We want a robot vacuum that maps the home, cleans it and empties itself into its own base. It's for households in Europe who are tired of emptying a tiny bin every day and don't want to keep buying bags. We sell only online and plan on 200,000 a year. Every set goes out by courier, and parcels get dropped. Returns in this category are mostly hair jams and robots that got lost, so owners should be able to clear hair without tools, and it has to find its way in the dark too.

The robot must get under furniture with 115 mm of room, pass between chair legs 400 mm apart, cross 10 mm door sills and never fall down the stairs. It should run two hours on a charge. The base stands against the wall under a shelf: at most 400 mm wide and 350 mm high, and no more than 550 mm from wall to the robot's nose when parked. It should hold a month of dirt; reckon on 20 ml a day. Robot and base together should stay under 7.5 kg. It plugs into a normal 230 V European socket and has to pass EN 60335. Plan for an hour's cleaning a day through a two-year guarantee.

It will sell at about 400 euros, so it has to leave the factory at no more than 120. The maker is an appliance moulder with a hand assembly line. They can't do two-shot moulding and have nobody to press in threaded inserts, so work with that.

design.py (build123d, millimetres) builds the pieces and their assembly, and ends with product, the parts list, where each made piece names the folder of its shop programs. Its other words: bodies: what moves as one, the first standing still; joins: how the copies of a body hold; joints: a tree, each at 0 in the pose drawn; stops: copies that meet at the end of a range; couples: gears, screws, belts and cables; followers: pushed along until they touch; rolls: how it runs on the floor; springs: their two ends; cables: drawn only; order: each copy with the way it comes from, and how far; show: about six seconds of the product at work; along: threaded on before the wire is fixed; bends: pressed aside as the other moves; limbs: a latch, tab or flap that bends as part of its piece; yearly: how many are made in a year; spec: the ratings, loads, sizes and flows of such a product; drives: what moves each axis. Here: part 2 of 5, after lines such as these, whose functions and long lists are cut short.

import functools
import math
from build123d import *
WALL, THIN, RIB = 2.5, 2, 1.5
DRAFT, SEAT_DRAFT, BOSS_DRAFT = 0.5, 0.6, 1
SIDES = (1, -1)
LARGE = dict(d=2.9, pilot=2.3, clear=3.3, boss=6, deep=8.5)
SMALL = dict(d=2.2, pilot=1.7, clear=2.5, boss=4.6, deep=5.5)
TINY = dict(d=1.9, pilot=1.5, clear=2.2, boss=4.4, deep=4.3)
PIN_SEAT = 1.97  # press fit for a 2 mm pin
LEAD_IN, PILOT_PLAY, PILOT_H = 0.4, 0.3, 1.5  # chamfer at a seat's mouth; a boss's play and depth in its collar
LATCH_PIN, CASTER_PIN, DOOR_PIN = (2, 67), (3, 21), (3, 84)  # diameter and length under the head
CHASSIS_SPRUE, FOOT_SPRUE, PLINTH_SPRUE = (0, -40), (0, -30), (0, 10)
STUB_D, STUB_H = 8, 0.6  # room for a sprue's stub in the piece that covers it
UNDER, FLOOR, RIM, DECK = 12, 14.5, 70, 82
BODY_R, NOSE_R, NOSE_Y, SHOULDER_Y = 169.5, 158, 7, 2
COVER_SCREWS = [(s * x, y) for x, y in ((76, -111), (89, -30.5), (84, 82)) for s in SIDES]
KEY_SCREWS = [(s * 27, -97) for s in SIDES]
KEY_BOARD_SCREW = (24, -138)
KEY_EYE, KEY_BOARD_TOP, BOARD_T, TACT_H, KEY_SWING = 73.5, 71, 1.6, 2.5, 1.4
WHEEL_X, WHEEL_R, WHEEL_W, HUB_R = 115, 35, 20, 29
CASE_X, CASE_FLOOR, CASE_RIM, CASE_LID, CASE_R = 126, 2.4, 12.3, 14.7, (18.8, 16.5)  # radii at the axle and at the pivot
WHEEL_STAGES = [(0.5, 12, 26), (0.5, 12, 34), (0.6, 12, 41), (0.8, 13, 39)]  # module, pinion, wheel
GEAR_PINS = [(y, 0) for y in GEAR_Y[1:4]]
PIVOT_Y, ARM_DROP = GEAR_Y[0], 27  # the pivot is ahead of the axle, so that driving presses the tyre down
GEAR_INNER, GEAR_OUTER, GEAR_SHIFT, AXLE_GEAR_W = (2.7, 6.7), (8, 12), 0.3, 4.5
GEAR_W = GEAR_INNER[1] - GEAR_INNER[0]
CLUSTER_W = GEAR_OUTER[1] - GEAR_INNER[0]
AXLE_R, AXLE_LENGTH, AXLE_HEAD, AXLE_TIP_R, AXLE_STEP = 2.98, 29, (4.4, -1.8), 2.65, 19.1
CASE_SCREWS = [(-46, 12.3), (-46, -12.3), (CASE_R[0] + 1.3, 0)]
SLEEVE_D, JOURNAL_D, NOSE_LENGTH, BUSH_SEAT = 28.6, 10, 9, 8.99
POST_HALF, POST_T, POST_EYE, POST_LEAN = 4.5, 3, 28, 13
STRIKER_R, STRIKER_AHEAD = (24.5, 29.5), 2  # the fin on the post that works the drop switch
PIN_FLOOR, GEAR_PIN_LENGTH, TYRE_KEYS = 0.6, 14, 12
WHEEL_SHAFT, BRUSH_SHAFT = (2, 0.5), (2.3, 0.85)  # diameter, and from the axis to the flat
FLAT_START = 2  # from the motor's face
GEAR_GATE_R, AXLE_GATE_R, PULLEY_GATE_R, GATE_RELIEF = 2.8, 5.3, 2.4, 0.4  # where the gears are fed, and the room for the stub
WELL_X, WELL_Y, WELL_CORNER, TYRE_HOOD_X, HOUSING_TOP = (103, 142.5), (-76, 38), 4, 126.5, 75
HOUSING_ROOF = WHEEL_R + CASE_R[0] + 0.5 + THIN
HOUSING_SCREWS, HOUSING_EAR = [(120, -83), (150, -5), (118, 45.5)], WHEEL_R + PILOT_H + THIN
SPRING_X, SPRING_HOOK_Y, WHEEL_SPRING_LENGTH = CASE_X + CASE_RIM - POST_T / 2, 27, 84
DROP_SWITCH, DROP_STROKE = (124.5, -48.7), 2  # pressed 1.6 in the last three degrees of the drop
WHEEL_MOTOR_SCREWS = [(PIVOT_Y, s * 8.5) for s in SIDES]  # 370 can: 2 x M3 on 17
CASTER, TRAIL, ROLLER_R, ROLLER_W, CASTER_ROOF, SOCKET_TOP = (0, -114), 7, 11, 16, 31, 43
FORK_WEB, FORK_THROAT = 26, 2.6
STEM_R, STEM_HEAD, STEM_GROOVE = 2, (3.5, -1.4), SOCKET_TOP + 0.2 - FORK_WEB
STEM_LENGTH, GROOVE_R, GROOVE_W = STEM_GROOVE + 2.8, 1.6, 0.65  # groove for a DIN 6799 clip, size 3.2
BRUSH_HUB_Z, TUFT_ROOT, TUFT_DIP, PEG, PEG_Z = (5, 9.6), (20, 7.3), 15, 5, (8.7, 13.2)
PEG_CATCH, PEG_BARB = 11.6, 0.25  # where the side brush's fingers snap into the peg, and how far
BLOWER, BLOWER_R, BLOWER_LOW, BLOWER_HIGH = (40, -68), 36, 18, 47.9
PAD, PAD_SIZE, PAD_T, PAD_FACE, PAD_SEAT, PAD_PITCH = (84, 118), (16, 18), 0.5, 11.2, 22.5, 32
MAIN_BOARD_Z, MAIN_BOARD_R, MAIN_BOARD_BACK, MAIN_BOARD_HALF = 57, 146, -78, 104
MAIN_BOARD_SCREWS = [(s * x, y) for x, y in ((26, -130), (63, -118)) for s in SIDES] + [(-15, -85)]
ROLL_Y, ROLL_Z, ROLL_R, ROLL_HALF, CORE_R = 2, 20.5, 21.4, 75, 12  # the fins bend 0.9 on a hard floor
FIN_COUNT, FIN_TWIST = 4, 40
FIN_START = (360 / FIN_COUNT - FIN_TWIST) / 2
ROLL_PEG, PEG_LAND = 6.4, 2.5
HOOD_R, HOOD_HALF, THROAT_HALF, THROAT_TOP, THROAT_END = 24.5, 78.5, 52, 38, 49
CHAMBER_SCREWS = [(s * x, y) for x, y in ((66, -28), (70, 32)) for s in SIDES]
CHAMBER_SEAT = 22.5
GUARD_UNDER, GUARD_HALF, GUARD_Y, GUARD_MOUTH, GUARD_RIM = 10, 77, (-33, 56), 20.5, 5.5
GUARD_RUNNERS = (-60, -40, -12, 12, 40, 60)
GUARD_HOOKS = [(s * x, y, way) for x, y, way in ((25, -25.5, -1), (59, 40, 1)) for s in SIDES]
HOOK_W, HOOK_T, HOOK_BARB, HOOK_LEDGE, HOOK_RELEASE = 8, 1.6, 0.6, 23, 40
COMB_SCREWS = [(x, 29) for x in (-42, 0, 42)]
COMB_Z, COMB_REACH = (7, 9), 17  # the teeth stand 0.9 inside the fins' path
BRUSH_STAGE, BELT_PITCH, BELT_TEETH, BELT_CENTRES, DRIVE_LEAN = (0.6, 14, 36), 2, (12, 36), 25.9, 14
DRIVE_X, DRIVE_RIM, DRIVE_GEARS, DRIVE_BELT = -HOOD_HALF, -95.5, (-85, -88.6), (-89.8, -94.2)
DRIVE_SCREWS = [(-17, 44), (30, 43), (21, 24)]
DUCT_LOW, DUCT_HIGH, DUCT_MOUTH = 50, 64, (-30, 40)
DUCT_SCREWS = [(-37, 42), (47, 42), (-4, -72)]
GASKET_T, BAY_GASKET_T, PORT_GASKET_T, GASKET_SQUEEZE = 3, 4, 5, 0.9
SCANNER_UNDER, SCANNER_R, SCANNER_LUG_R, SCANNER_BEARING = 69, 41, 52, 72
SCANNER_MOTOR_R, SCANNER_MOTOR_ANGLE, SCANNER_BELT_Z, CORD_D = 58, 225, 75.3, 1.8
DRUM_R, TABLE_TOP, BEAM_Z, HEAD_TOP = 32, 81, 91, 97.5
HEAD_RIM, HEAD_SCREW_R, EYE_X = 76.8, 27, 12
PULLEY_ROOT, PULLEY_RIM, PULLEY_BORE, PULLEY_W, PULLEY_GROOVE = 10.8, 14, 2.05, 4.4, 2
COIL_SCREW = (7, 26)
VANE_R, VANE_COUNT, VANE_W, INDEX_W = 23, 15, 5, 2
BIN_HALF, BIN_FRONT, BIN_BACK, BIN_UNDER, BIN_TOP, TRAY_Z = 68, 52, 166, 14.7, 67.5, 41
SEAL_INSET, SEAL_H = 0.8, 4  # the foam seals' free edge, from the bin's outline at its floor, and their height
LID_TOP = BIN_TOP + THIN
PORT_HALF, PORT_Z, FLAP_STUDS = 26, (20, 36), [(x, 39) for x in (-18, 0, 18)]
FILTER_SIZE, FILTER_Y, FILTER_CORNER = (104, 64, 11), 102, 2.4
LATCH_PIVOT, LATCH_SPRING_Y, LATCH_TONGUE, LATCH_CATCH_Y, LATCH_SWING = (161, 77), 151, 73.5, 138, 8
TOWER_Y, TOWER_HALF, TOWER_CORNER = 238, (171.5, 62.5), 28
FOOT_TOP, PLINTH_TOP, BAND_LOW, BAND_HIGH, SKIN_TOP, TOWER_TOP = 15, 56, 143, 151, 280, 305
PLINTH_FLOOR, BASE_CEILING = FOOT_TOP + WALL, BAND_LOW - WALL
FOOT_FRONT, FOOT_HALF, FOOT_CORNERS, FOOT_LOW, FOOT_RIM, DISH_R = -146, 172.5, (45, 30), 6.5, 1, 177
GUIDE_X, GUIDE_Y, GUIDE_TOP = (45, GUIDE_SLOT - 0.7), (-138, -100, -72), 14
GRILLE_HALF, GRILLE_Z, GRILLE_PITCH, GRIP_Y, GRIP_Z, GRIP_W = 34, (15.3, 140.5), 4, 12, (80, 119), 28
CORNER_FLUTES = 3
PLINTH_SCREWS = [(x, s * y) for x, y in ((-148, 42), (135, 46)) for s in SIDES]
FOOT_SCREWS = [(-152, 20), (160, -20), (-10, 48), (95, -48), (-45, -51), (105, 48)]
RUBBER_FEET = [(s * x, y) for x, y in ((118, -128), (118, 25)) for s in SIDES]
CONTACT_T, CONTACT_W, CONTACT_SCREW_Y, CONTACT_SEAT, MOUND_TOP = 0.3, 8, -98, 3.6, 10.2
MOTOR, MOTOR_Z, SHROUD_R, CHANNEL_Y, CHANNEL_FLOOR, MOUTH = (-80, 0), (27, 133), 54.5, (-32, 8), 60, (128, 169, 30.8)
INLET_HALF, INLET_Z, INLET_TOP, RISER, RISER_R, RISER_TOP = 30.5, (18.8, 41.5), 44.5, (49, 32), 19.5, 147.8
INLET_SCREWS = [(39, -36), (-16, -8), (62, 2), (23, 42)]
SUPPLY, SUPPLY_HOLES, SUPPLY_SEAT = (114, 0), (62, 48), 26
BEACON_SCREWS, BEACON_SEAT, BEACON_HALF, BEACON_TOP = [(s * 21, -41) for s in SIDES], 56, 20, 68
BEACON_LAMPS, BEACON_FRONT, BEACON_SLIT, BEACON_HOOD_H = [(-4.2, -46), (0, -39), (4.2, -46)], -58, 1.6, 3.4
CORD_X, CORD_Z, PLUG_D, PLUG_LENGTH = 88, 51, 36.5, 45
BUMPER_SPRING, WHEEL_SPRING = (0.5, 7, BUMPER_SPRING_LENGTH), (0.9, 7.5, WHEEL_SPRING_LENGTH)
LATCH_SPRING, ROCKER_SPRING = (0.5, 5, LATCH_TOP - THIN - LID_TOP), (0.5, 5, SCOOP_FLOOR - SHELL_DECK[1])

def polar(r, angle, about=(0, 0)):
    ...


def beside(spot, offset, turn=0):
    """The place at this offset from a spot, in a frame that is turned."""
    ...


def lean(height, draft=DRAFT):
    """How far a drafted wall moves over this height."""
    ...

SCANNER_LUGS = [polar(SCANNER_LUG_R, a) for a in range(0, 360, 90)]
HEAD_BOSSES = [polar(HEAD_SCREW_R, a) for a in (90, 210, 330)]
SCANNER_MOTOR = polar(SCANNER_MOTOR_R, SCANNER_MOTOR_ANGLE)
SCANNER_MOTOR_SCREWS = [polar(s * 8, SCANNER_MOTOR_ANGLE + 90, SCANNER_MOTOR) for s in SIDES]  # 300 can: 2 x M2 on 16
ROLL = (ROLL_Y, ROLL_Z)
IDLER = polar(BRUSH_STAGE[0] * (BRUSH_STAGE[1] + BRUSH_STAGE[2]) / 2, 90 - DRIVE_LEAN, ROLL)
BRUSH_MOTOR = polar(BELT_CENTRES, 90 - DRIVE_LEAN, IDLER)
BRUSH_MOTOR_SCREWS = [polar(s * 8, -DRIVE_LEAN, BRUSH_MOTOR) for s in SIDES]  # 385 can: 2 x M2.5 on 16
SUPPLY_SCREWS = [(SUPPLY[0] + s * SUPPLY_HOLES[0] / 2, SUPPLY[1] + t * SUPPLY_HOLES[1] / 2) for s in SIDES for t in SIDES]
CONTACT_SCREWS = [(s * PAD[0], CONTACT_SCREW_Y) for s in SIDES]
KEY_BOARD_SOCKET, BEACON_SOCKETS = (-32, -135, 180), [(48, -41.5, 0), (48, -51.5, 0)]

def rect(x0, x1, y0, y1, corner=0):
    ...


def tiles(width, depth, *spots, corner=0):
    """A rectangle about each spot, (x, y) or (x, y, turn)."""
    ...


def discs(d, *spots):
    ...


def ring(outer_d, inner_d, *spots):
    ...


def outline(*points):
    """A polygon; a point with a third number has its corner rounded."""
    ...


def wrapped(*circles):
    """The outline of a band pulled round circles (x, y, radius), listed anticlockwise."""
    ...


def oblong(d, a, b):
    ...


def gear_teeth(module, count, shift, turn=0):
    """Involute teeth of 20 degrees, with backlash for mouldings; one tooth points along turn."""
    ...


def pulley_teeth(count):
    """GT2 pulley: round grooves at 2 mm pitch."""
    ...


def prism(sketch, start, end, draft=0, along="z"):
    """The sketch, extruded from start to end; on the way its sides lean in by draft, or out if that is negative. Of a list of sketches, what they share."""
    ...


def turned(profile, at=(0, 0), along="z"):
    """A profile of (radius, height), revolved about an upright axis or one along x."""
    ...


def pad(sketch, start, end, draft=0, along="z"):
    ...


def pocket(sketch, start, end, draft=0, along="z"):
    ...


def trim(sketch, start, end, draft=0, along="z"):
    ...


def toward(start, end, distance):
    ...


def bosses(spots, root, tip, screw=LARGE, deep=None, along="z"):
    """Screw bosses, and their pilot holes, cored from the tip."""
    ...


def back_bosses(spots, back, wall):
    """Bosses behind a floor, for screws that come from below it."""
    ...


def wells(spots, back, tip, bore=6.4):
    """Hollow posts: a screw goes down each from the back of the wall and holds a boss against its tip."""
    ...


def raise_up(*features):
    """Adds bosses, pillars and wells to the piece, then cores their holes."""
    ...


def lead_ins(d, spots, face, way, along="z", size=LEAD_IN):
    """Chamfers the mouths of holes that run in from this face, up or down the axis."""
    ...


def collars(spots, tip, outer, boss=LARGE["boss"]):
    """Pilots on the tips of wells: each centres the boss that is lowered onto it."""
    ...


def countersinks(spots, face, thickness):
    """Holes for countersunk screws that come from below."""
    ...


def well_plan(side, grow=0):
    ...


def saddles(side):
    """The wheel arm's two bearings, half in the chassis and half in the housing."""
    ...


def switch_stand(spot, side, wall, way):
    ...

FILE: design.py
# Robot: wheel modules. An arm's pieces have their origin on the axle, in the case's inner face.
def arm_plan(inset=0):
    return wrapped((0, 0, CASE_R[0] - inset), (PIVOT_Y, 0, CASE_R[1] - inset))


def arm_ear():
    return oblong(7, CASE_SCREWS[2], (CASE_R[0] - 3, 0))


def on_post(r, ahead=0, drop=0):
    """A place (y, z) on the spring's post, from the axle's height; drop is the angle by which the arm has swung down."""
    return beside((PIVOT_Y, 0), (r, ahead), 90 + POST_LEAN - drop)


def gate_track(r, *spots):
    """A groove in which a gear's gate stub runs free."""
    return ring(2 * r + 1.8, 2 * r - 1.8, *spots)


def make_gear_case(side=1):
    """The motor's sleeve is the arm's inner journal; the nose carries the axle's bushes."""
    shoulder = WELL_X[0] - CASE_X + 0.6
    with BuildPart() as case:
        pad(arm_plan(), CASE_RIM, 0, 1, "x")
        pad(arm_ear(), CASE_RIM, 5, 1, "x")
        pocket(arm_plan(THIN), CASE_RIM, CASE_FLOOR, 1, "x")
        pad(tiles(4.4, 3, *[(y, z * 1.12) for y, z in CASE_SCREWS[:2]]), CASE_RIM, CASE_FLOOR, -1, "x")  # webs from the bosses to the wall
        pad(oblong(2 * POST_HALF, on_post(19.4), on_post(POST_EYE)), CASE_RIM - POST_T, CASE_RIM, along="x")
        pad(outline(*[on_post(r, STRIKER_AHEAD + t) for r, t in zip(STRIKER_R + STRIKER_R[::-1], (0, 0, THIN, THIN))]), CASE_RIM - POST_T, DROP_SWITCH[0] - CASE_X, DRAFT, "x")
        pad(discs(SLEEVE_D + 2.2, (PIVOT_Y, 0)), 0, shoulder, 1, "x")
        pad(discs(SLEEVE_D, (PIVOT_Y, 0)), shoulder, shoulder - 3.6, 1, "x")
        pad(discs(13), 0, -NOSE_LENGTH, 1, "x")
        pocket(discs(24.6, (PIVOT_Y, 0)), 0, shoulder - 3.6, -1, "x")
        pocket(discs(BUSH_SEAT), CASE_FLOOR, CASE_FLOOR - 4, SEAT_DRAFT, "x")
        pocket(discs(BUSH_SEAT), -NOSE_LENGTH, 4 - NOSE_LENGTH, SEAT_DRAFT, "x")
        pocket(discs(7), CASE_FLOOR, -NOSE_LENGTH, 1, "x")
        pocket(discs(6.6, (PIVOT_Y, 0)) + discs(3.2, *WHEEL_MOTOR_SCREWS) + discs(3, on_post(POST_EYE)), -NOSE_LENGTH, CASE_RIM, along="x")
        pocket(discs(PIN_SEAT, *GEAR_PINS), PIN_FLOOR, CASE_FLOOR, along="x")
        pocket(gate_track(GEAR_GATE_R, *GEAR_PINS[::2]), CASE_FLOOR - GATE_RELIEF, CASE_FLOOR, along="x")
        lead_ins(BUSH_SEAT, [(0, 0)], CASE_FLOOR, -1, "x")
        lead_ins(BUSH_SEAT, [(0, 0)], -NOSE_LENGTH, 1, "x")
        lead_ins(PIN_SEAT, GEAR_PINS, CASE_FLOOR, -1, "x", 0.3)
        lead_ins(25.5, [(PIVOT_Y, 0)], shoulder - 3.6, 1, "x")
        raise_up(bosses(CASE_SCREWS[:2], CASE_FLOOR, CASE_RIM, SMALL, 9, "x"), bosses(CASE_SCREWS[2:], 6, CASE_RIM, SMALL, 6, "x"))
        if side < 0:
            mirror(about=Plane.YZ, mode=Mode.REPLACE)
    return case.part


def make_gear_lid():
    shoulder = WELL_X[1] - CASE_X - 0.4
    with BuildPart() as lid:
        pad(arm_plan() + arm_ear(), CASE_RIM, CASE_LID, along="x")
        pad(discs(JOURNAL_D + 3, (PIVOT_Y, 0)), CASE_LID, shoulder, along="x")
        pad(discs(JOURNAL_D, (PIVOT_Y, 0)), shoulder, shoulder + 3.4, DRAFT, "x")
        pocket(discs(JOURNAL_D - 4, (PIVOT_Y, 0)), shoulder + 3.4, CASE_LID, 1, "x")
        pad(discs(3, (PIVOT_Y, 0)), CASE_RIM, GEAR_INNER[1] + 0.4, 1, "x")  # keeps the pinion on the motor's shaft
        pad(discs(4.6, *GEAR_PINS), CASE_LID, CASE_LID + 0.7, along="x")  # the pins' holes are blind in case and lid
        pocket(discs(2.1, *GEAR_PINS), CASE_RIM, PIN_FLOOR + GEAR_PIN_LENGTH + 0.1, along="x")
        lead_ins(2.1, GEAR_PINS, CASE_RIM, 1, "x")
        pocket(gate_track(GEAR_GATE_R, GEAR_PINS[1]) + gate_track(AXLE_GATE_R), CASE_RIM, CASE_RIM + GATE_RELIEF, along="x")
        pocket(discs(SMALL["clear"], *CASE_SCREWS), CASE_RIM, CASE_LID, along="x")
        pocket(discs(4.6, *CASE_SCREWS), CASE_LID, CASE_LID - 1.2, along="x")
    return lid.part


def wheel_teeth(stage):
    """A gap faces the pinion."""
    module, _, count = stage
    return gear_teeth(module, count, -GEAR_SHIFT, 180 + 180 / count)


def pinion_teeth(stage):
    return gear_teeth(stage[0], stage[1], GEAR_SHIFT)


def relieve(stage, face, depth, hub=7.2):
    """Cores a gear out between hub and rim."""
    module, _, count = stage
    pocket(ring(module * count - 6.5 * module, hub), face, face + depth, 2, "z")


def flatted_bore(d, flat, grow=0):
    """A light press fit on a motor's shaft; the flat carries the torque."""
    return discs(d - 0.03 + 2 * grow) - rect(flat + grow, d, -d, d)


def make_motor_pinion():
    with BuildPart() as pinion:
        pad(pinion_teeth(WHEEL_STAGES[0]), 0, GEAR_W)
        pocket(flatted_bore(*WHEEL_SHAFT), 0, GEAR_W)
        pocket(flatted_bore(*WHEEL_SHAFT, 0.3), 0, 0.4, 45)  # lead-in
    return pinion.part


def make_cluster_gear(stage=0):
    """The wheel of one stage and the pinion of the next."""
    with BuildPart() as gear:
        pad(wheel_teeth(WHEEL_STAGES[stage]), 0, GEAR_W)
        pad(pinion_teeth(WHEEL_STAGES[stage + 1]), GEAR_W, CLUSTER_W)
        relieve(WHEEL_STAGES[stage], 0, GEAR_W - THIN)
        pocket(discs(2.2), 0, CLUSTER_W)
        for face, way in ((0, 1), (CLUSTER_W, -1)):
            lead_ins(2.2, [(0, 0)], face, way, size=0.3)
    return gear.part


def make_axle_gear():
    with BuildPart() as gear:
        pad(wheel_teeth(WHEEL_STAGES[3]), 0, AXLE_GEAR_W)
        pad(discs(9), AXLE_GEAR_W, CLUSTER_W, DRAFT)
        relieve(WHEEL_STAGES[3], 0, AXLE_GEAR_W - THIN, 12)
        pocket(discs(5.9), 0, CLUSTER_W)
        pocket(discs(9.2), 0, 2)
        lead_ins(5.9, [(0, 0)], 2, 1)
    return gear.part


def axle_profile():
    """The tip is stepped down, so that its knurl passes the gear and both bushes."""
    return [(0, AXLE_HEAD[1]), AXLE_HEAD, (AXLE_HEAD[0], 0), (AXLE_R, 0), (AXLE_R, AXLE_STEP - 0.8), (AXLE_TIP_R, AXLE_STEP),
            (AXLE_TIP_R, AXLE_LENGTH - 0.5), (AXLE_TIP_R - 0.5, AXLE_LENGTH), (0, AXLE_LENGTH)]


def make_axle():
    """Knurled under the head for its gear, and at the tip for the hub, in which it bottoms; knurls are drawn smooth"""
    with BuildPart() as axle:
        add(turned([(*p, 0.2) if p[0] == AXLE_HEAD[0] else p for p in axle_profile()]))
    return axle.part


def make_wheel_hub():
    """Its web is at z = 0; its boss reaches toward the gear case, and a collar overlaps the case's nose against hair."""
    boss, seat = WHEEL_W + 1 - NOSE_LENGTH - 0.3, 2 * AXLE_TIP_R + 0.06
    with BuildPart() as hub:
        add(turned([(0, 0), (HUB_R + 2, 0), (HUB_R + 2, 1.5), (HUB_R, 1.5), (HUB_R - lean(WHEEL_W - 1.5), WHEEL_W), (HUB_R - 2.2, WHEEL_W), (HUB_R - 2.4, THIN), (0, THIN)]))
        pad(discs(10), boss, THIN, -DRAFT)
        pad(ring(17.5, 14.6), boss + 5, THIN, -1)
        with PolarLocations(17.8, 6):
            pad(tiles(18.8, 1.4), 12, THIN, -DRAFT)
        with PolarLocations(HUB_R - 0.4, TYRE_KEYS):  # keys for the tyre
            pad(tiles(2.8, 2), 1.5, WHEEL_W, DRAFT)
        pocket(discs(seat), boss, THIN, SEAT_DRAFT)
        lead_ins(seat, [(0, 0)], boss, -1)
    return hub.part


def make_tyre():
    """Two rows of staggered lugs."""
    half, lugs = (WHEEL_W - 1.5) / 2, 24
    with BuildPart() as tyre:
        pad(ring(2 * WHEEL_R - 5, 2 * HUB_R - 0.6), -half, half)
        for row, end in ((0, -half), (1, half)):
            with BuildSketch(mode=Mode.PRIVATE) as tread:
                with PolarLocations(WHEEL_R - 1, lugs, start_angle=row * 180 / lugs):
                    Rectangle(4, 5)
                Circle(WHEEL_R, mode=Mode.INTERSECT)
            pad(tread.sketch, 0, end)
        with PolarLocations(HUB_R - 0.4, TYRE_KEYS):
            pocket(tiles(2.8, 2), -half, half)
    return tyre.part


def make_wheel_housing(side=1):
    """A hood over the tyre and a low roof over the gear case. The post stands through the roof, so spring and switch lie in the open, on top."""
    ceiling, eye = HOUSING_ROOF - THIN, WHEEL_R + on_post(POST_EYE)[1]
    tyre_hood = lambda grow: rect(WELL_X[0] - grow, TYRE_HOOD_X + grow, -WELL_Y[1] - grow, WELL_Y[1] + grow, WELL_CORNER + grow)
    swung = math.radians(ARM_DROP - POST_LEAN)
    slot_front, slot_end = on_post(POST_EYE)[0] - POST_HALF - 1.2, PIVOT_Y + (HOUSING_ROOF - WHEEL_R) * math.tan(swung) + POST_HALF / math.cos(swung)  # its end is the stop, wheel down
    front, outer, rear = HOUSING_SCREWS
    with BuildPart() as housing:
        pad(well_plan(1, WALL), WHEEL_R, HOUSING_ROOF, DRAFT)
        pad(tyre_hood(WALL), WHEEL_R, HOUSING_TOP, DRAFT)
        for screw, root in ((front, (front[0], WELL_Y[0])), (outer, (WELL_X[1], outer[1])), (rear, (rear[0], WELL_Y[1]))):
            pad(oblong(9.4, screw, root), WHEEL_R, HOUSING_EAR, 1)
        pad(rect(WELL_X[0] - 0.7, WELL_X[0] + 0.7, WELL_Y[0] - 7, WELL_Y[0] + 1), MAIN_BOARD_Z, WHEEL_R, -DRAFT)  # rest for the main board's corner
        pocket(well_plan(1), WHEEL_R, ceiling, DRAFT)
        pocket(tyre_hood(0), WHEEL_R, HOUSING_TOP - THIN, DRAFT)
        pocket(discs(LARGE["clear"], *HOUSING_SCREWS), WHEEL_R, HOUSING_EAR)
        pocket(discs(LARGE["boss"] + PILOT_PLAY, *HOUSING_SCREWS), WHEEL_R, WHEEL_R + PILOT_H)  # the chassis' bosses are its pilots
        lead_ins(LARGE["boss"] + PILOT_PLAY, HOUSING_SCREWS, WHEEL_R, 1, size=0.6)
        pocket(rect(SPRING_X - 2.5, SPRING_X + 2.5, slot_front, slot_end) + rect(DROP_SWITCH[0] - 1, SPRING_X, slot_front, slot_front + 5.5), ceiling, HOUSING_ROOF)
        pocket(tiles(3, 3, (SPRING_X, SPRING_HOOK_Y + 5.9)), ceiling, HOUSING_ROOF)  # window under the hook's toe
        saddles(1)
        pad(rect(CASE_X + 4, CASE_X + CASE_RIM - 1, -2, 2), WHEEL_R + CASE_R[0], ceiling)  # stop, wheel up
        pad(tiles(3.2, 4.4, (SPRING_X, SPRING_HOOK_Y + 2.2)), eye + 3, HOUSING_ROOF, -DRAFT)  # the spring's hook, its brace and its toe
        pad(tiles(THIN, 12, (SPRING_X, SPRING_HOOK_Y - 5)), HOUSING_ROOF, HOUSING_ROOF + 1.8)
        pad(tiles(2.6, 4, (SPRING_X, SPRING_HOOK_Y + 4.9)), eye + 1, eye + 3)
        pad(rect(WELL_X[1] - 0.9, WELL_X[1] + 0.5, slot_end + 4, SPRING_HOOK_Y), eye + 4, HOUSING_ROOF, -DRAFT)  # keeps the looms off the spring
        switch_stand(DROP_SWITCH, 1, HOUSING_ROOF, 1)
        if side < 0:
            mirror(about=Plane.YZ, mode=Mode.REPLACE)
    return housing.part


# Robot: caster and side brushes


def keyhole():
    """The roller's pin snaps in from below; the robot's weight presses it into the closed end."""
    half, neck, foot = FORK_THROAT / 2, ROLLER_R - 2, ROLLER_R - 4.2
    return discs(CASTER_PIN[0] + 0.05, (TRAIL, ROLLER_R)) + outline(*[(TRAIL + s * w, z) for s in SIDES for w, z in ((half, ROLLER_R), (half, neck), (half + 0.7, foot))[::s]])


def make_caster_fork():
    """The roller pulls out with its pin, to be cleared of hair."""
    cheek = ROLLER_W / 2 + 0.3
    with BuildPart() as fork:
        add(turned([(0, CASTER_ROOF), (4.2, CASTER_ROOF), (4.3, FORK_WEB + THIN), (20.6, FORK_WEB + THIN, 3), (21, 14), (19.2, 14), (18.8, FORK_WEB, 1.2), (0, FORK_WEB)]))
        for s in SIDES:
            blade = outline((-10, FORK_WEB), (-7, 16), (TRAIL - 4, ROLLER_R - 4, 1.5), (TRAIL + 4, ROLLER_R - 4, 1.5), (TRAIL + 7.5, FORK_WEB))
            add(prism(blade, s * (cheek - 1), s * (cheek + 4), along="x") & prism(rect(s * (cheek + 0.2), s * (cheek + 2.2), -30, 30), ROLLER_R - 4, FORK_WEB, -DRAFT))
        pocket(keyhole(), -12, 12, along="x")
        pad(rect(cheek + 3.9, cheek + 5.4, TRAIL - 2.5, TRAIL + 2.5), ROLLER_R - 1.5, FORK_WEB, -DRAFT)  # shuts in the pin's head
        pocket(discs(3.9), FORK_WEB, CASTER_ROOF)
        lead_ins(3.9, [(0, 0)], FORK_WEB, 1, size=0.3)
    return fork.part


def make_caster_roller():
    half = ROLLER_W / 2
    with BuildPart() as roller:
        add(turned([(1.7, -half), (3.6, -half), (3.8, -1), (7.6, -1), (7.8, -half), (9.6, -half), (ROLLER_R, -1.5), (ROLLER_R, 1.5), (9.6, half), (7.8, half), (7.6, 1), (3.8, 1), (3.6, half), (1.7, half), (1.6, 1.5), (1.6, -1.5)]))
    return roller.part


def pin_profile(d, length):
    return [(0, -0.4 * d), (0.8 * d, -0.4 * d), (0.8 * d, 0), (d / 2, 0), (d / 2, length - 0.3), (d / 2 - 0.3, length), (0, length)]


def make_hinge_pin(d, length):
    """The latch's and the door's are knurled near the head, where they grip lid or cup."""
    with BuildPart() as pin:
        add(turned(pin_profile(d, length)))
    return pin.part


def make_caster_stem():
    with BuildPart() as stem:
        add(turned([(0, STEM_HEAD[1]), (*STEM_HEAD, 0.2), (STEM_HEAD[0], 0, 0.2), (STEM_R, 0), (STEM_R, STEM_LENGTH - 0.4), (STEM_R - 0.4, STEM_LENGTH), (0, STEM_LENGTH)]))
        pocket(ring(3 * STEM_R, 2 * GROOVE_R), STEM_GROOVE, STEM_GROOVE + GROOVE_W)
    return stem.part


tuft_place = Pos(TUFT_ROOT[0], 0, TUFT_ROOT[1]) * Rot(0, 90, 0)


def make_side_brush():
    """A square socket takes the drive's torque, so its two sprung fingers only hold the brush on; it pulls off by hand. The dome slides over sills."""
    (low, high), top, tip = BRUSH_HUB_Z, PEG_Z[1], PEG / 2 - PEG_BARB
    with BuildPart() as brush:
        add(turned([(0, low), (5.5, low, 2), (8.95, high - 1.2), (9, high), (0, high)]))
        pad(rect(6, TUFT_ROOT[0] + 7, -2.4, 2.4), high, low, 3)
        pocket(ring(14, 10) + rect(10, TUFT_ROOT[0] - 1.5, -0.8, 0.8), high, high - 1.8, 2)
        pad(discs(10), high, top, 1)
        for end in (low, top):  # open right through, so that the fingers' barbs need no slide
            pocket(tiles(PEG + 0.1, PEG + 0.1), PEG_CATCH, end, -DRAFT)
        pocket(tiles(PEG + 0.9, PEG + 0.9), top, top - 0.5, 45)  # lead-in
        pocket(tiles(4.8, 10.4) - tiles(3.2, 7.5) - tiles(6, 4), top, low + 1.6, DRAFT)  # frees the two fingers
        for s in SIDES:  # their barbs
            pad(outline(*[(s * (tip + y), PEG_CATCH + z) for y, z in ((0, 0), (0.55, -0.55), (0.55, 1), (0, 0.3))]), -1.5, 1.5, along="x")
        add(tuft_place * prism(discs(2.4), 0, 9), mode=Mode.SUBTRACT)
    return brush.part

# Robot: brushroll, its chamber and its drive
def hood(inset):
    r, half = HOOD_R - inset, HOOD_HALF - inset
    dome = prism(outline((ROLL_Y - r - 0.2, FLOOR), (ROLL_Y + r + 0.2, FLOOR), (ROLL_Y + r - 0.4, ROLL_Z + r, r - 1), (ROLL_Y - r + 0.4, ROLL_Z + r, r - 1)), -100, 100, along="x")
    throat = prism(rect(-THROAT_HALF + inset, THROAT_HALF - inset, ROLL_Y, THROAT_END + 5), FLOOR, THROAT_TOP - inset, 1)
    return (dome & prism(rect(-100 if not inset else -half, half, -50, 50), FLOOR, 50, DRAFT)) + throat


def drive_openings():
    return discs(SMALL["clear"], *DRIVE_SCREWS[:2]) + oblong(11, ROLL, (ROLL_Y, UNDER))


def make_brush_chamber():
    with BuildPart() as chamber:
        add(hood(0))
        (front, front_z), (rear, rear_z) = DRIVE_SCREWS[:2]
        plate = outline((front - 5, FLOOR), (rear + 5, FLOOR), (rear + 4.5, rear_z + 4.5, 4), (front - 4.5, front_z + 4.5, 4))  # carries the drive
        add(prism(plate, -HOOD_HALF, 0, along="x") & prism(rect(-100, -HOOD_HALF + THIN + 0.3, -50, 50), FLOOR, DUCT_LOW, SEAT_DRAFT))
        for x, y in CHAMBER_SCREWS:
            pad(oblong(8, (x, y), (x, toward(y, ROLL_Y, 9))), CHAMBER_SEAT, CHAMBER_SEAT + THIN)
        add(hood(THIN), mode=Mode.SUBTRACT)
        trim(rect(-HOOD_HALF, 100, -50, THROAT_END), FLOOR, DUCT_LOW)
        raise_up(bosses(DUCT_SCREWS[:2], THROAT_TOP, DUCT_LOW, deep=11.5))
        pocket(discs(LARGE["clear"], *CHAMBER_SCREWS), CHAMBER_SEAT, CHAMBER_SEAT + THIN)
        pocket(drive_openings() + discs(28.4, BRUSH_MOTOR), -HOOD_HALF, -ROLL_HALF, along="x")
        pocket(rect(ROLL_HALF, HOOD_HALF + 1, ROLL_Y - 7.2, ROLL_Y + 7.2), ROLL_Z + 7.1, FLOOR, -DRAFT)  # slot for the end cap
    return chamber.part


def make_roll_core():
    """Along z from the driven end: a square socket there, and a journal bore at the idle end."""
    length = 2 * ROLL_HALF
    with BuildPart() as core:
        add(turned([(0, 0), (CORE_R - lean(length) / 2, 0), (CORE_R + lean(length) / 2, length), (0, length)]))
        pocket(discs(2 * CORE_R + lean(length) - 4.4), length, 9, DRAFT)
        pocket(ring(2 * CORE_R - 5.5, ROLL_PEG + 5.4), 0, 7, 2)
        pocket(tiles(ROLL_PEG + 0.4, ROLL_PEG + 0.4), 0, 7, 1)
    return core.part


def make_roll_fins():
    """Four thin fins in a chevron, on a sleeve that is stretched over the core."""
    with BuildSketch() as fins:
        with PolarLocations((ROLL_R + CORE_R - 1) / 2, FIN_COUNT, start_angle=FIN_START):
            Rectangle(ROLL_R - CORE_R + 1, 1.4)
    length = 2 * ROLL_HALF - 1
    bore = lambda grow: turned([(0, 0), (CORE_R - lean(length) / 2 + grow, 0), (CORE_R + lean(length) / 2 + grow, length), (0, length)])
    with BuildPart() as sleeve:
        for face in fins.faces():
            half = Solid.extrude_linear_with_rotation(face, (0, 0, 0), (0, 0, length / 2), FIN_TWIST)
            add([half, half.mirror(Plane.XY.offset(length / 2))])
        add(bore(1.4))
        add(bore(-0.28), mode=Mode.SUBTRACT)
    return sleeve.part


def make_roll_end_cap():
    """Along z from the roll's end: the journal reaches into the core, the block sits in the chamber's slot."""
    journal = 2 * CORE_R + lean(2 * ROLL_HALF) - 4.7
    with BuildPart() as cap:
        pad(discs(22.5), 0.2, 1)
        pad(discs(journal), 0.2, -8, DRAFT)
        pocket(discs(journal - 4), -8, -0.4, 1)
        pad(rect(-7, ROLL_Z - UNDER, -7, 7), 1, 3.7)
        pocket(rect(-5, ROLL_Z - UNDER - 2, -5, 5), 3.7, 1.6)
    return cap.part


def hook_section(y, way, foot):
    """A snap hook, seen along x; its barb points along way, and slopes so that a pull on the guard lets it go."""
    face, slope = y + way * HOOK_T / 2, 1 / math.tan(math.radians(HOOK_RELEASE))
    tip = HOOK_LEDGE + HOOK_BARB * slope
    return outline((face - way * (HOOK_T + 0.3), foot), (face - way * 0.2, foot), (face, HOOK_LEDGE - 0.2 * slope), (face + way * (HOOK_BARB + 0.2), tip), (face - way * 0.5, tip + 3), (face - way * (HOOK_T - 0.1), tip + 3))


def make_brush_guard():
    """A rim before and beside the mouth, and the soft lip behind it, bring the suction down to the floor; runners lift the rim over sills."""
    front, left, right = ROLL_Y - GUARD_MOUTH, -ROLL_HALF - 0.3, ROLL_HALF + 1.5
    runner = outline((GUARD_Y[0] + 1, GUARD_UNDER), (front - 1.4, GUARD_RIM), (front - 0.5, GUARD_RIM), (front - 0.5, GUARD_UNDER))
    with BuildPart() as guard:
        pad(rect(-GUARD_HALF, GUARD_HALF + 3, *GUARD_Y, 3), GUARD_UNDER, UNDER)
        pad(rect(left - RIB, right + RIB, front - RIB, ROLL_Y + GUARD_MOUTH) - rect(left, right, front, GUARD_Y[1]), GUARD_UNDER, GUARD_RIM, 1)
        for x in GUARD_RUNNERS:
            add(prism(runner, x - 2, x + 2, along="x") & prism(tiles(RIB, 100, (x, 0)), GUARD_UNDER, GUARD_RIM, 1))
        pocket(rect(left, right, front, ROLL_Y + GUARD_MOUTH), GUARD_UNDER, UNDER)
        add(prism(outline((33, UNDER), (THROAT_END - 2.5, UNDER), (THROAT_END - 2.8, PORT_Z[0] - 1)), -50, 50, along="x") & prism(rect(-49.4, 49.4, 0, 60), UNDER, 30, 2))  # ramp to the bin
        add(prism(outline((33.5, GUARD_UNDER), (THROAT_END - 4.3, GUARD_UNDER), (THROAT_END - 4.6, PORT_Z[0] - 4.2)), -50, 50, along="x") & prism(rect(-47.4, 47.4, 0, 60), GUARD_UNDER, 30, 2), mode=Mode.SUBTRACT)
        for x, y, way in GUARD_HOOKS:
            pocket(rect(x - HOOK_W / 2 - 0.5, x + HOOK_W / 2 + 0.5, y + way * (HOOK_T / 2 - 0.2), y + way * (HOOK_T / 2 + THIN)), GUARD_UNDER, UNDER)
            add(prism(hook_section(y, way, UNDER), x - 6, x + 6, along="x") & prism(rect(x - HOOK_W / 2, x + HOOK_W / 2, -60, 60), UNDER, 30, DRAFT))
        pad(discs(SMALL["boss"], *COMB_SCREWS), UNDER, UNDER + 6.5, DRAFT)
        pocket(discs(SMALL["pilot"], *COMB_SCREWS), GUARD_UNDER, UNDER + 5.3)
    return guard.part


def make_comb():
    with BuildSketch() as plan:
        add(rect(-ROLL_HALF, ROLL_HALF, ROLL_Y + 21, 33))
        with Locations((0, ROLL_Y + COMB_REACH + 3)):
            with GridLocations(7, 0, 21, 1):
                Trapezoid(3.8, 6, 78, rotation=180)
    with BuildPart() as comb:
        pad(plan.sketch, *COMB_Z)
        pad(discs(SMALL["boss"], *COMB_SCREWS), COMB_Z[1], GUARD_UNDER)  # collars through the soft lip
        pocket(discs(SMALL["clear"], *COMB_SCREWS), COMB_Z[0], GUARD_UNDER)
    return comb.part


def make_guard_lip():
    with BuildPart() as lip:
        pad(outline((24, COMB_Z[1]), (33.6, COMB_Z[1]), (39.7, 0), (40.7, 0), (34.3, GUARD_UNDER), (24, GUARD_UNDER)), -ROLL_HALF, ROLL_HALF, along="x")
        pocket(discs(SMALL["boss"], *COMB_SCREWS), COMB_Z[1], GUARD_UNDER)
    return lip.part


def drive_plan(inset=0):
    front, rear, low = DRIVE_SCREWS
    return wrapped((*ROLL, 13.7 - inset), (*low, 4.3 - inset), (*rear, 4.3 - inset), (*BRUSH_MOTOR, 14 - inset), (*front, 4.3 - inset))


def make_drive_case():
    floor = DRIVE_X - THIN
    with BuildPart() as case:
        pad(drive_plan(), DRIVE_RIM, DRIVE_X, 1, "x")
        pocket(drive_plan(1.8), DRIVE_RIM, floor, 1, "x")
        pad(discs(22.4, ROLL), floor, DRIVE_GEARS[0] + 0.4, 1, "x")
        pad(discs(5.6, IDLER), floor, DRIVE_GEARS[0] + 0.3, 1, "x")
        pad(discs(5.8, *DRIVE_SCREWS), DRIVE_RIM, floor, -1, "x")
        pocket(discs(18.9, ROLL), DRIVE_X - 1, DRIVE_GEARS[0], -SEAT_DRAFT, "x")  # seat of a 6800 bearing
        pocket(discs(15, ROLL) + discs(10.2, BRUSH_MOTOR) + discs(2.7, *BRUSH_MOTOR_SCREWS) + discs(PIN_SEAT, IDLER), DRIVE_X, DRIVE_GEARS[0], along="x")
        lead_ins(19, [ROLL], DRIVE_GEARS[0] + 0.4, 1, "x")
        lead_ins(PIN_SEAT, [IDLER], DRIVE_GEARS[0] + 0.3, 1, "x", 0.3)
        pocket(discs(SMALL["pilot"], *DRIVE_SCREWS), DRIVE_RIM, DRIVE_RIM + 7, SEAT_DRAFT, "x")
        pocket(discs(SMALL["pilot"], *DRIVE_SCREWS[:2]), DRIVE_X, DRIVE_X - 8, SEAT_DRAFT, "x")
    return case.part


def make_drive_cover():
    with BuildPart() as cover:
        pad(drive_plan(), DRIVE_RIM, DRIVE_RIM - THIN, along="x")
        pad(discs(6, IDLER), DRIVE_RIM, DRIVE_BELT[1] - 0.3, along="x")
        pad(discs(5, IDLER), DRIVE_RIM - THIN, DRIVE_RIM - THIN - 0.7, along="x")
        pocket(discs(2.1, IDLER), DRIVE_BELT[1], DRIVE_RIM - 1.7, along="x")  # blind; the chamber covers the pin's other end
        lead_ins(2.1, [IDLER], DRIVE_BELT[1] - 0.3, -1, "x")
        pocket(gate_track(PULLEY_GATE_R, BRUSH_MOTOR), DRIVE_RIM, DRIVE_RIM - GATE_RELIEF, along="x")
        pocket(discs(SMALL["clear"], *DRIVE_SCREWS), DRIVE_RIM, DRIVE_RIM - THIN, along="x")
    return cover.part


def make_roll_gear():
    """Along z from the gear's outer face: teeth, the bearing's seat and the roll's square peg."""
    width = DRIVE_GEARS[0] - DRIVE_GEARS[1]
    seat, peg = DRIVE_X - DRIVE_GEARS[1], -ROLL_HALF - DRIVE_GEARS[1]
    with BuildPart() as gear:
        pad(wheel_teeth(BRUSH_STAGE), 0, width)
        pad(discs(12.4), width, width + 0.5)
        pad(discs(10.04), width, seat - 0.5)  # bore of a 6800 bearing
        pad(discs(10.04), seat - 0.5, seat, 13)  # its lead-in
        pad(discs(9.8), seat, peg - 0.2, 1)
        pad(tiles(ROLL_PEG, ROLL_PEG), peg + PEG_LAND, peg - 0.2, -SEAT_DRAFT)
        pad(tiles(ROLL_PEG, ROLL_PEG), peg + PEG_LAND, peg + 6, 12)  # tapered, so that the roll tilts out of its chamber
        relieve(BRUSH_STAGE, 0, width - THIN, 10)
        pocket(discs(5.6), 0, peg - 2, 1)
        pocket(discs(3), peg - 2, peg + 4, 1)
    return gear.part


def make_idler_pulley():
    """Along z from the pulley's outer face."""
    width, length = DRIVE_BELT[0] - DRIVE_BELT[1], DRIVE_GEARS[0] - DRIVE_BELT[1]
    with BuildPart() as idler:
        pad(pulley_teeth(BELT_TEETH[1]), 0, width)
        pad(discs(25), width, width + 0.9)  # guides the belt, with the motor pulley's flange on its other edge
        pad(pinion_teeth(BRUSH_STAGE), width, length)
        pocket(ring(17.5, 5.8), 0, width - THIN, 2)
        pocket(discs(2.2), 0, length)
        lead_ins(2.2, [(0, 0)], length, -1, size=0.3)
    return idler.part


def make_motor_pulley():
    """Its hub stops at the end of the shaft's flat, and the drive's cover shuts it in."""
    width, shoulder = DRIVE_BELT[0] - DRIVE_BELT[1], DRIVE_X - FLAT_START - DRIVE_BELT[1]
    with BuildPart() as pulley:
        pad(discs(10), -1, 0)
        pad(pulley_teeth(BELT_TEETH[0]), 0, width + 2)
        pad(discs(5.4), width + 2, shoulder, 1)
        pocket(flatted_bore(*BRUSH_SHAFT), -1, width + 2)
        pocket(flatted_bore(*BRUSH_SHAFT), width + 2, shoulder, -SEAT_DRAFT)
        pocket(flatted_bore(*BRUSH_SHAFT, 0.35), shoulder, shoulder - 0.4, 45)  # lead-in
    return pulley.part


# Robot: air way
def duct_plan(inset=0, end=THROAT_END):
    (left, right), r = DUCT_MOUTH, 21 - inset
    x, y = BLOWER
    return outline((left + inset, end), (left + inset, 14, 20 - inset), (x - r, y + 10, 30 - inset), (x - r, y - r, r - 0.5), (x + r, y - r, r - 0.5), (x + r, y + 20, 30 - inset), (right - inset, 14, 30 + inset), (right - inset, end))


def make_fan_duct():
    with BuildPart() as duct:
        pad(duct_plan(), DUCT_HIGH, DUCT_LOW, 1)
        for (x, y), reach in zip(DUCT_SCREWS, (8, -8, 24)):
            pad(oblong(8, (x, y), (x + reach, y)), DUCT_LOW, DUCT_LOW + THIN)
        pocket(duct_plan(THIN, THROAT_END + 5), DUCT_HIGH, DUCT_LOW + THIN, 1)
        pad(tiles(1.4, 8, *[(sum(DUCT_MOUTH) / 2 + 9.5 * k, THROAT_END - 5) for k in range(-3, 4)]), DUCT_HIGH, DUCT_LOW + THIN, -1)  # grille
        pocket(discs(30, BLOWER) + discs(LARGE["clear"], *DUCT_SCREWS), DUCT_LOW, DUCT_LOW + THIN)
    return duct.part


def make_duct_lid():
    with BuildPart() as lid:
        pad(duct_plan(), DUCT_HIGH, DUCT_HIGH + THIN)
        pad(duct_plan(THIN + 0.15, THROAT_END - 12) - duct_plan(THIN + 1.4, THROAT_END), DUCT_HIGH, DUCT_HIGH - 1.2)  # locating lip
    return lid.part


def make_bay_gasket():
    """Flat as cut: x across, y up."""
    with BuildPart() as gasket:
        pad(rect(-THROAT_HALF - 2, THROAT_HALF + 2, FLOOR + 0.5, DUCT_HIGH + 3, 2) - rect(-THROAT_HALF + 3, THROAT_HALF - 3, PORT_Z[0] - 1, THROAT_TOP - 2.5, 2) - rect(DUCT_MOUTH[0] + THIN, DUCT_MOUTH[1] - THIN, DUCT_LOW + WALL, DUCT_HIGH - 1, 2), 0, BAY_GASKET_T)
    return gasket.part


def make_blower_gasket():
    with BuildPart() as gasket:
        pad(ring(41, 31), 0, GASKET_T)
    return gasket.part


def bin_body(inset, low, high):
    """The bin's walls lean out from its floor."""
    grow = lean(low - BIN_UNDER) - inset
    return prism([rect(-BIN_HALF - grow, BIN_HALF + grow, BIN_FRONT - grow, BIN_BACK + grow), discs(2 * (BODY_R + grow))], low, high, -DRAFT)


def bin_mouths():
    """The inlet from the brushroll, and above it the way to the blower."""
    return rect(-THROAT_HALF + 4, THROAT_HALF - 4, PORT_Z[0] - 0.5, THROAT_TOP - 3, 2) + rect(DUCT_MOUTH[0] + 3, DUCT_MOUTH[1] - 3, DUCT_LOW + 3, DUCT_HIGH - 1.5, 2)


def bin_port():
    """The emptying port, and the holes for its flap."""
    return rect(-PORT_HALF, PORT_HALF, *PORT_Z, 3) + discs(2.4, *FLAP_STUDS)


def make_dust_bin():
    with BuildPart() as tub:
        add(bin_body(0, BIN_UNDER, BIN_TOP))
        add(bin_body(THIN, BIN_UNDER + THIN, BIN_TOP), mode=Mode.SUBTRACT)
        pad(tiles(5, RIB, *[(s * (BIN_HALF - 3.5), y) for s in SIDES for y in (62, 104, 146)]), TRAY_Z, BIN_UNDER + THIN, -DRAFT)  # ribs under the tray
        pocket(bin_mouths(), BIN_FRONT - 2, BIN_FRONT + 3, along="y")
        pocket(bin_port(), BIN_BACK - 3, BIN_BACK + 2, along="y")
    return tub.part


def bin_section(inset, z):
    grow = lean(z - BIN_UNDER) - inset
    return rect(-BIN_HALF - grow, BIN_HALF + grow, BIN_FRONT - grow, BIN_BACK + grow) & discs(2 * (BODY_R + grow))


def seal_plan(inset):
    """The bin's outline; inset counts from the seals' free edge."""
    inset += SEAL_INSET
    half, r = BIN_HALF - inset, BODY_R - inset
    start, end = math.degrees(math.acos(half / r)), math.degrees(math.asin((BIN_BACK - inset) / r))
    bulge = polar(r / math.cos(math.radians(end - start) / 2), (start + end) / 2)
    side = [(half, BIN_FRONT + inset, 1), polar(r, start), (*bulge, round(0.95 * r)), polar(r, end)]
    return outline(*side, *[(-x, *rest) for x, *rest in side[::-1]])


def make_bin_seal():
    """One round the filter tray and one round the lid's plug; the bin's wall squeezes each by about 30 per cent."""
    with BuildPart() as seal:
        pad(seal_plan(0) - seal_plan(GASKET_T), 0, SEAL_H)
    return seal.part


def filter_plan(grow):
    return tiles(FILTER_SIZE[0] + 2 * grow, FILTER_SIZE[1] + 2 * grow, (0, FILTER_Y), corner=FILTER_CORNER + grow)


def make_filter_seal():
    """Round the filter's frame; the tray's pocket squeezes it by about 30 per cent."""
    with BuildPart() as seal:
        pad(filter_plan(GASKET_T) - filter_plan(0), 0, SEAL_H)
    return seal.part


def make_filter_tray():
    gap, rim = GASKET_T - GASKET_SQUEEZE, TRAY_Z + 9
    with BuildSketch() as openings:
        with Locations((0, FILTER_Y)):
            with GridLocations(25, 30, 4, 2):
                Rectangle(22.5, 27)
    with BuildPart() as tray:
        pad(bin_section(THIN + 0.1, TRAY_Z) - openings.sketch, TRAY_Z, TRAY_Z + RIB)
        pad(filter_plan(gap + 1.8) - filter_plan(gap), TRAY_Z + RIB, rim, DRAFT)
        pocket(filter_plan(gap + 1), rim, rim - 2, 27)  # lead-in for the filter's seal
        pad(seal_plan(GASKET_T) - seal_plan(GASKET_T + RIB), TRAY_Z + RIB, TRAY_Z + RIB + SEAL_H, DRAFT)  # backs the seal
        pad(tiles(RIB, 12, *[(s * 59, FILTER_Y) for s in SIDES]), BIN_TOP, TRAY_Z + RIB, -DRAFT)  # grips, which the lid holds down
    return tray.part


def make_bin_lid():
    y, z = LATCH_PIVOT
    with BuildPart() as lid:
        pad(rect(-BIN_HALF - 0.4, BIN_HALF + 0.4, BIN_FRONT - 0.4, 200) & discs(2 * BODY_R + 2), BIN_TOP, LID_TOP)
        pad(bin_section(THIN + 0.15, BIN_TOP), BIN_TOP, BIN_TOP - 1)  # spigot
        pad(seal_plan(GASKET_T), BIN_TOP - 1, BIN_TOP - 1 - SEAL_H, DRAFT)  # backs the seal
        pocket(seal_plan(GASKET_T + RIB), BIN_TOP - 1 - SEAL_H, BIN_TOP, 1)
        pad(tiles(RIB, 6, *[(s * 42, FILTER_Y + t * FILTER_SIZE[1] / 2) for s in SIDES for t in SIDES]), TRAY_Z + RIB + FILTER_SIZE[2] + 0.2, BIN_TOP, -DRAFT)  # hold the filter down
        pad(tiles(3, 7, (28, y), (-28, y)), LID_TOP, z + 3, DRAFT)  # the latch's cheeks
        pad(discs(3.4, (0, LATCH_SPRING_Y)), LID_TOP, LID_TOP + 3, 3)
        pocket(discs(PIN_SEAT, (y, z)), -32, 32, along="x")
    return lid.part


def make_port_flap():
    """Flat on its seat at z = 0, y up; base suction bends it open."""
    with BuildPart() as flap:
        pad(rect(-PORT_HALF - 1.5, PORT_HALF + 1.5, PORT_Z[0] - 1.5, FLAP_STUDS[0][1] + 2, 3), 0, -1)
        pad(discs(2.6, *FLAP_STUDS), 0, THIN)
        pad(discs(3.4, *FLAP_STUDS), THIN, THIN + 1.2, 25)  # heads, which pop through the wall
    return flap.part


def pad_path():
    """The underside of a top hat: from behind its rear screw, down through the floor, forward, and up again to its front screw."""
    rear = (PAD_SIZE[1] - PAD_PITCH) / 2
    front = rear - PAD_SIZE[1]
    return [(4, PAD_SEAT), (rear, PAD_SEAT), (rear, PAD_FACE), (front, PAD_FACE), (front, PAD_SEAT), (-PAD_PITCH - 4, PAD_SEAT)]


def make_charge_pad():
    t, (tail, knee, heel, toe, shin, tip) = PAD_T, pad_path()
    under = [tail, (*knee, t), (*heel, 2 * t), (*toe, 2 * t), (*shin, t), tip]
    over = [beside(tip, (0, t)), (*beside(shin, (t, t)), 2 * t), (*beside(toe, (t, t)), t), (*beside(heel, (-t, t)), t), (*beside(knee, (-t, t)), 2 * t), beside(tail, (0, t))]
    with BuildPart() as hat:
        pad(outline(*under, *over), -PAD_SIZE[0] / 2, PAD_SIZE[0] / 2, along="x")
        pocket(discs(LARGE["clear"], (0, 0), (0, -PAD_PITCH)), PAD_SEAT, PAD_SEAT + t)
    return hat.part


# Robot: laser scanner. Its pieces have their origin on the turret's axis.
def make_scanner_base():
    top = SCANNER_UNDER + THIN
    with BuildSketch() as plan:
        Circle(SCANNER_R)
        for lug in SCANNER_LUGS:
            add(oblong(9, (0, 0), lug))
        add(oblong(27, (0, 0), SCANNER_MOTOR))
        add(discs(SMALL["clear"], *SCANNER_LUGS) + discs(6.6, SCANNER_MOTOR) + discs(2.2, *SCANNER_MOTOR_SCREWS), mode=Mode.SUBTRACT)
    with BuildPart() as base:
        pad(plan.sketch, SCANNER_UNDER, top)
        pad(discs(23), top, SCANNER_BEARING)
        pad(discs(20.1), SCANNER_BEARING, SCANNER_BEARING + 6.5, SEAT_DRAFT)  # bore of a 6804 bearing
        chamfer(base.faces().sort_by(Axis.Z)[-1].edges(), LEAD_IN)
        pocket(discs(16.1), SCANNER_UNDER, SCANNER_BEARING + 7, SEAT_DRAFT)
        pocket(tiles(3, 8, (0, VANE_R)), SCANNER_UNDER, top)  # for the optical gate
        pad(discs(SMALL["boss"], COIL_SCREW), top, SCANNER_UNDER + 7, DRAFT)
        pocket(discs(SMALL["pilot"], COIL_SCREW), SCANNER_UNDER, SCANNER_UNDER + 6.1, DRAFT)
    return base.part


def make_turntable():
    under, flange = TABLE_TOP - THIN, SCANNER_BELT_Z - CORD_D / 2 - 0.3
    with BuildPart() as table:
        add(turned([(14.5, TABLE_TOP), (DRUM_R - 0.1, TABLE_TOP), (DRUM_R + 0.02, flange), (DRUM_R + 2.4, flange - 0.6), (DRUM_R + 2.4, flange - 1.8), (DRUM_R - 1.6, flange - 1.8), (DRUM_R - 1.8, under),
                    (18, under), (17.9, SCANNER_BEARING + 0.5), (16.01, SCANNER_BEARING + 0.5), (15.94, under), (14.5, under)]))  # seat of a 6804 bearing
        lead_ins(32, [(0, 0)], SCANNER_BEARING + 0.5, 1)
        for k in range(VANE_COUNT):  # vanes for the optical gate; the one narrow vane marks the beam's direction
            angle = 360 * k / VANE_COUNT - 90
            pad(tiles(1.2, VANE_W if k else INDEX_W, (*polar(VANE_R, angle), angle)), under, SCANNER_BEARING + 1.5, 1)
        pocket(discs(SMALL["clear"], *HEAD_BOSSES), under, TABLE_TOP)
    return table.part


def head_room():
    return turned([(0, HEAD_RIM), (DRUM_R + 0.5, HEAD_RIM), (DRUM_R + 0.2, HEAD_TOP - 1.8), (0, HEAD_TOP - 1.8)])


def make_scanner_head():
    with BuildPart() as head:
        add(turned([(0, HEAD_TOP), (DRUM_R + 2, HEAD_TOP, 2), (DRUM_R + 2.3, HEAD_RIM), (0, HEAD_RIM)]))
        add(head_room(), mode=Mode.SUBTRACT)
        pocket(discs(7, *[(s * EYE_X, BEAM_Z) for s in SIDES]), -25, -40, along="y")
        raise_up(bosses(HEAD_BOSSES, HEAD_TOP - 1.8, TABLE_TOP, SMALL, 14))
        pad(tiles(RIB, 12, (8, -14), (-8, -14)), HEAD_TOP - 1.8, BEAM_Z + 4)  # ribs that hold the range finder down
    return head.part


def make_scanner_pulley():
    """A groove for the round belt; its bore is bonded to the motor's 2 mm shaft with retaining compound."""
    with BuildPart() as pulley:
        pad(ring(PULLEY_RIM, PULLEY_BORE), -PULLEY_W / 2, PULLEY_W / 2)
        pocket(ring(PULLEY_RIM + 1, PULLEY_ROOT), -PULLEY_GROOVE / 2, PULLEY_GROOVE / 2)
    return pulley.part


# Coil springs
def coil(wire, outer, length):
    with BuildPart() as spring:
        pad(ring(outer, outer - 2 * wire), 0, length)
    return spring.part


def make_bumper_spring():
    return coil(*BUMPER_SPRING)


def make_wheel_spring():
    return coil(*WHEEL_SPRING)


def make_latch_spring():
    return coil(*LATCH_SPRING)


def make_rocker_spring():
    return coil(*ROCKER_SPRING)


# Boards
def main_board_plan():
    with BuildSketch() as s:
        add(discs(2 * MAIN_BOARD_R) & rect(-MAIN_BOARD_HALF, MAIN_BOARD_HALF, -200, MAIN_BOARD_BACK))
        add(rect(BLOWER[0] - 24, BLOWER[0] + 24, BLOWER[1] - 23, 0, 8), mode=Mode.SUBTRACT)
        add(discs(10.4, *COVER_SCREWS[:2]), mode=Mode.SUBTRACT)
    return s.sketch


def key_board_plan():
    return rect(-32, 32, -145, -92, 3)


def beacon_board_plan():
    return rect(-36, BEACON_SOCKETS[0][0], BEACON_FRONT, -35, 2)


def board(plan, screws, screw):
    with BuildPart() as pcb:
        pad(plan - discs(screw, *screws), 0, BOARD_T)
    return pcb.part


def make_main_board():
    return board(main_board_plan(), MAIN_BOARD_SCREWS, 3.2)


def make_key_board():
    return board(key_board_plan(), KEY_SCREWS + [KEY_BOARD_SCREW], 2.7)


def make_beacon_board():
    return board(beacon_board_plan(), BEACON_SCREWS, 3.2)


# Base: outer pieces
def tower_plan(inset=0):
    return tiles(2 * (TOWER_HALF[0] - inset), 2 * (TOWER_HALF[1] - inset), corner=TOWER_CORNER - inset)


def foot_body(inset):
    """A tray that rises to the tower, with a round dish for the robot; with an inset, the room under it."""
    front = -TOWER_HALF[1]
    ends = list(zip((FOOT_FRONT + inset, TOWER_HALF[1] + 1 - inset), FOOT_CORNERS))
    body = prism(outline(*[(s * (FOOT_HALF - inset), y, corner - inset) for s in SIDES for y, corner in ends[::s]]), FOOT_RIM, FOOT_TOP, 3)
    side = outline((-160, 0), (70, 0), (70, FOOT_TOP - inset), (front - 4, FOOT_TOP - inset, 20), (FOOT_FRONT + 14, FOOT_LOW + 1 - inset, 20), (-160, FOOT_LOW + 1 - inset))
    dish = turned([(0, FOOT_LOW - inset), (DISH_R - 9 + inset * 0.4, FOOT_LOW - inset), (DISH_R + 0.4 * inset, FOOT_TOP + 1 - inset), (0, FOOT_TOP + 1 - inset)], (0, -TOWER_Y))
    return (body & prism(side, -200, 200, along="x")) - dish


def make_foot():
    room = foot_body(WALL)
    mounds = [(s * PAD[0], PAD[1] - TOWER_Y + 11) for s in SIDES]
    with BuildSketch() as ribs:
        with GridLocations(0, 40, 1, 3):
            Rectangle(2 * FOOT_HALF, RIB)
        with Locations(*[(x, 0) for x in (-138, -62, -24, 24, 62, 138)]):
            Rectangle(RIB, 2 * abs(FOOT_FRONT))
        add(rect(-70, 70, -61, -54), mode=Mode.SUBTRACT)  # way for the contacts' leads
    with BuildPart() as foot:
        add(foot_body(0))
        pad(tiles(19, 41, *mounds, corner=4), FOOT_LOW - 1, MOUND_TOP, 10)
        add(room, mode=Mode.SUBTRACT)
        pocket(tiles(14.5, 36, *mounds, corner=2), FOOT_LOW - WALL, MOUND_TOP - THIN, 10)
        add(prism(ribs.sketch, FOOT_RIM + 1.5, FOOT_TOP, -DRAFT) & foot_body(WALL / 2))
        pocket(tiles(CONTACT_W + 1.5, 21, *[(s * PAD[0], PAD[1] - TOWER_Y + 2) for s in SIDES]), CONTACT_SEAT, MOUND_TOP)
        raise_up(bosses(CONTACT_SCREWS, MOUND_TOP - 1, CONTACT_SEAT, TINY, 5))
        pad(discs(14, *RUBBER_FEET[2:]), FOOT_LOW - WALL, FOOT_TOP - 1, -2)  # cups over the rear feet
        pocket(discs(9.5, *RUBBER_FEET[2:]), FOOT_LOW - 0.5, FOOT_TOP, -2)
        pocket(discs(LARGE["clear"], *FOOT_SCREWS) + discs(8, (SUPPLY[0], -50)), FOOT_TOP - WALL, FOOT_TOP)
        pocket(discs(12, *PLINTH_SCREWS), FOOT_RIM, FOOT_TOP, 1)  # the driver's way to the plinth's screws
        for s in SIDES:  # guides, which take a robot 14 mm off line to within 0.7 of the boot
            face = list(zip((*GUIDE_X, GUIDE_X[1]), GUIDE_Y))
            pad(outline(*[(s * x, y) for x, y in face], *[(s * (x - THIN), y) for x, y in face[::-1]]), FOOT_LOW - 0.5, GUIDE_TOP, 1)
        pocket(discs(STUB_D, PLINTH_SPRUE), FOOT_TOP - STUB_H, FOOT_TOP)
    return foot.part


def grille_notch(deep=6, wider=0):
    half = GRILLE_HALF + 0.2 + wider
    return rect(TOWER_HALF[0] - deep, TOWER_HALF[0] + 4, -half, half)


def corner_flutes():
    """The side cover's flutes run on round both corners, as V grooves."""
    step = math.degrees(GRILLE_PITCH / TOWER_CORNER)
    spots = [(s * (k + 0.5) * step, (TOWER_HALF[0] - TOWER_CORNER, s * (TOWER_HALF[1] - TOWER_CORNER))) for k in range(CORNER_FLUTES) for s in SIDES]
    return [tiles(1.1, 1.1, (*polar(TOWER_CORNER, a, centre), a + 45)) for a, centre in spots]


def make_plinth():
    with BuildPart() as plinth:
        pad(tower_plan(), PLINTH_TOP, FOOT_TOP, DRAFT)
        pocket(tower_plan(WALL) - grille_notch(2 * WALL + 0.3, WALL), PLINTH_TOP, PLINTH_FLOOR, DRAFT)  # a wall stays between side cover and mains
        pocket(tower_plan(-1) - tower_plan(1.3), PLINTH_TOP - 0.5, PLINTH_TOP)  # shadow gap at the seam
        pocket(grille_notch(WALL + 0.3), PLINTH_TOP, FOOT_TOP, -DRAFT)
        add([prism(flute, PLINTH_TOP, FOOT_TOP, -DRAFT) for flute in corner_flutes()], mode=Mode.SUBTRACT)
        pocket(rect(-INLET_HALF, INLET_HALF, *INLET_Z, 4), -70, -55, along="y")
        pocket(rect(CORD_X - 5, CORD_X + 5, 55, 70), 2 * CORD_Z - PLINTH_TOP, PLINTH_TOP, -DRAFT)
        pad(ring(2 * SHROUD_R + 2.6, 2 * SHROUD_R - 1, MOTOR), PLINTH_FLOOR, PLINTH_FLOOR + 3)
        pocket(discs(8, (SUPPLY[0], -50)), FOOT_TOP, PLINTH_FLOOR)
        pocket(discs(STUB_D, FOOT_SPRUE), FOOT_TOP, FOOT_TOP + STUB_H)
        pocket(discs(STUB_D, MOTOR), PLINTH_FLOOR - STUB_H, PLINTH_FLOOR)  # under the shroud's sprue
        countersinks(INLET_SCREWS, FOOT_TOP, WALL)
        raise_up(back_bosses(FOOT_SCREWS, FOOT_TOP, WALL),
                 bosses(SUPPLY_SCREWS, PLINTH_FLOOR, SUPPLY_SEAT, deep=9),
                 wells(PLINTH_SCREWS, FOOT_TOP, BASE_CEILING - 9, 11))
        collars(PLINTH_SCREWS[::3], BASE_CEILING - 9, 10)
    return plinth.part
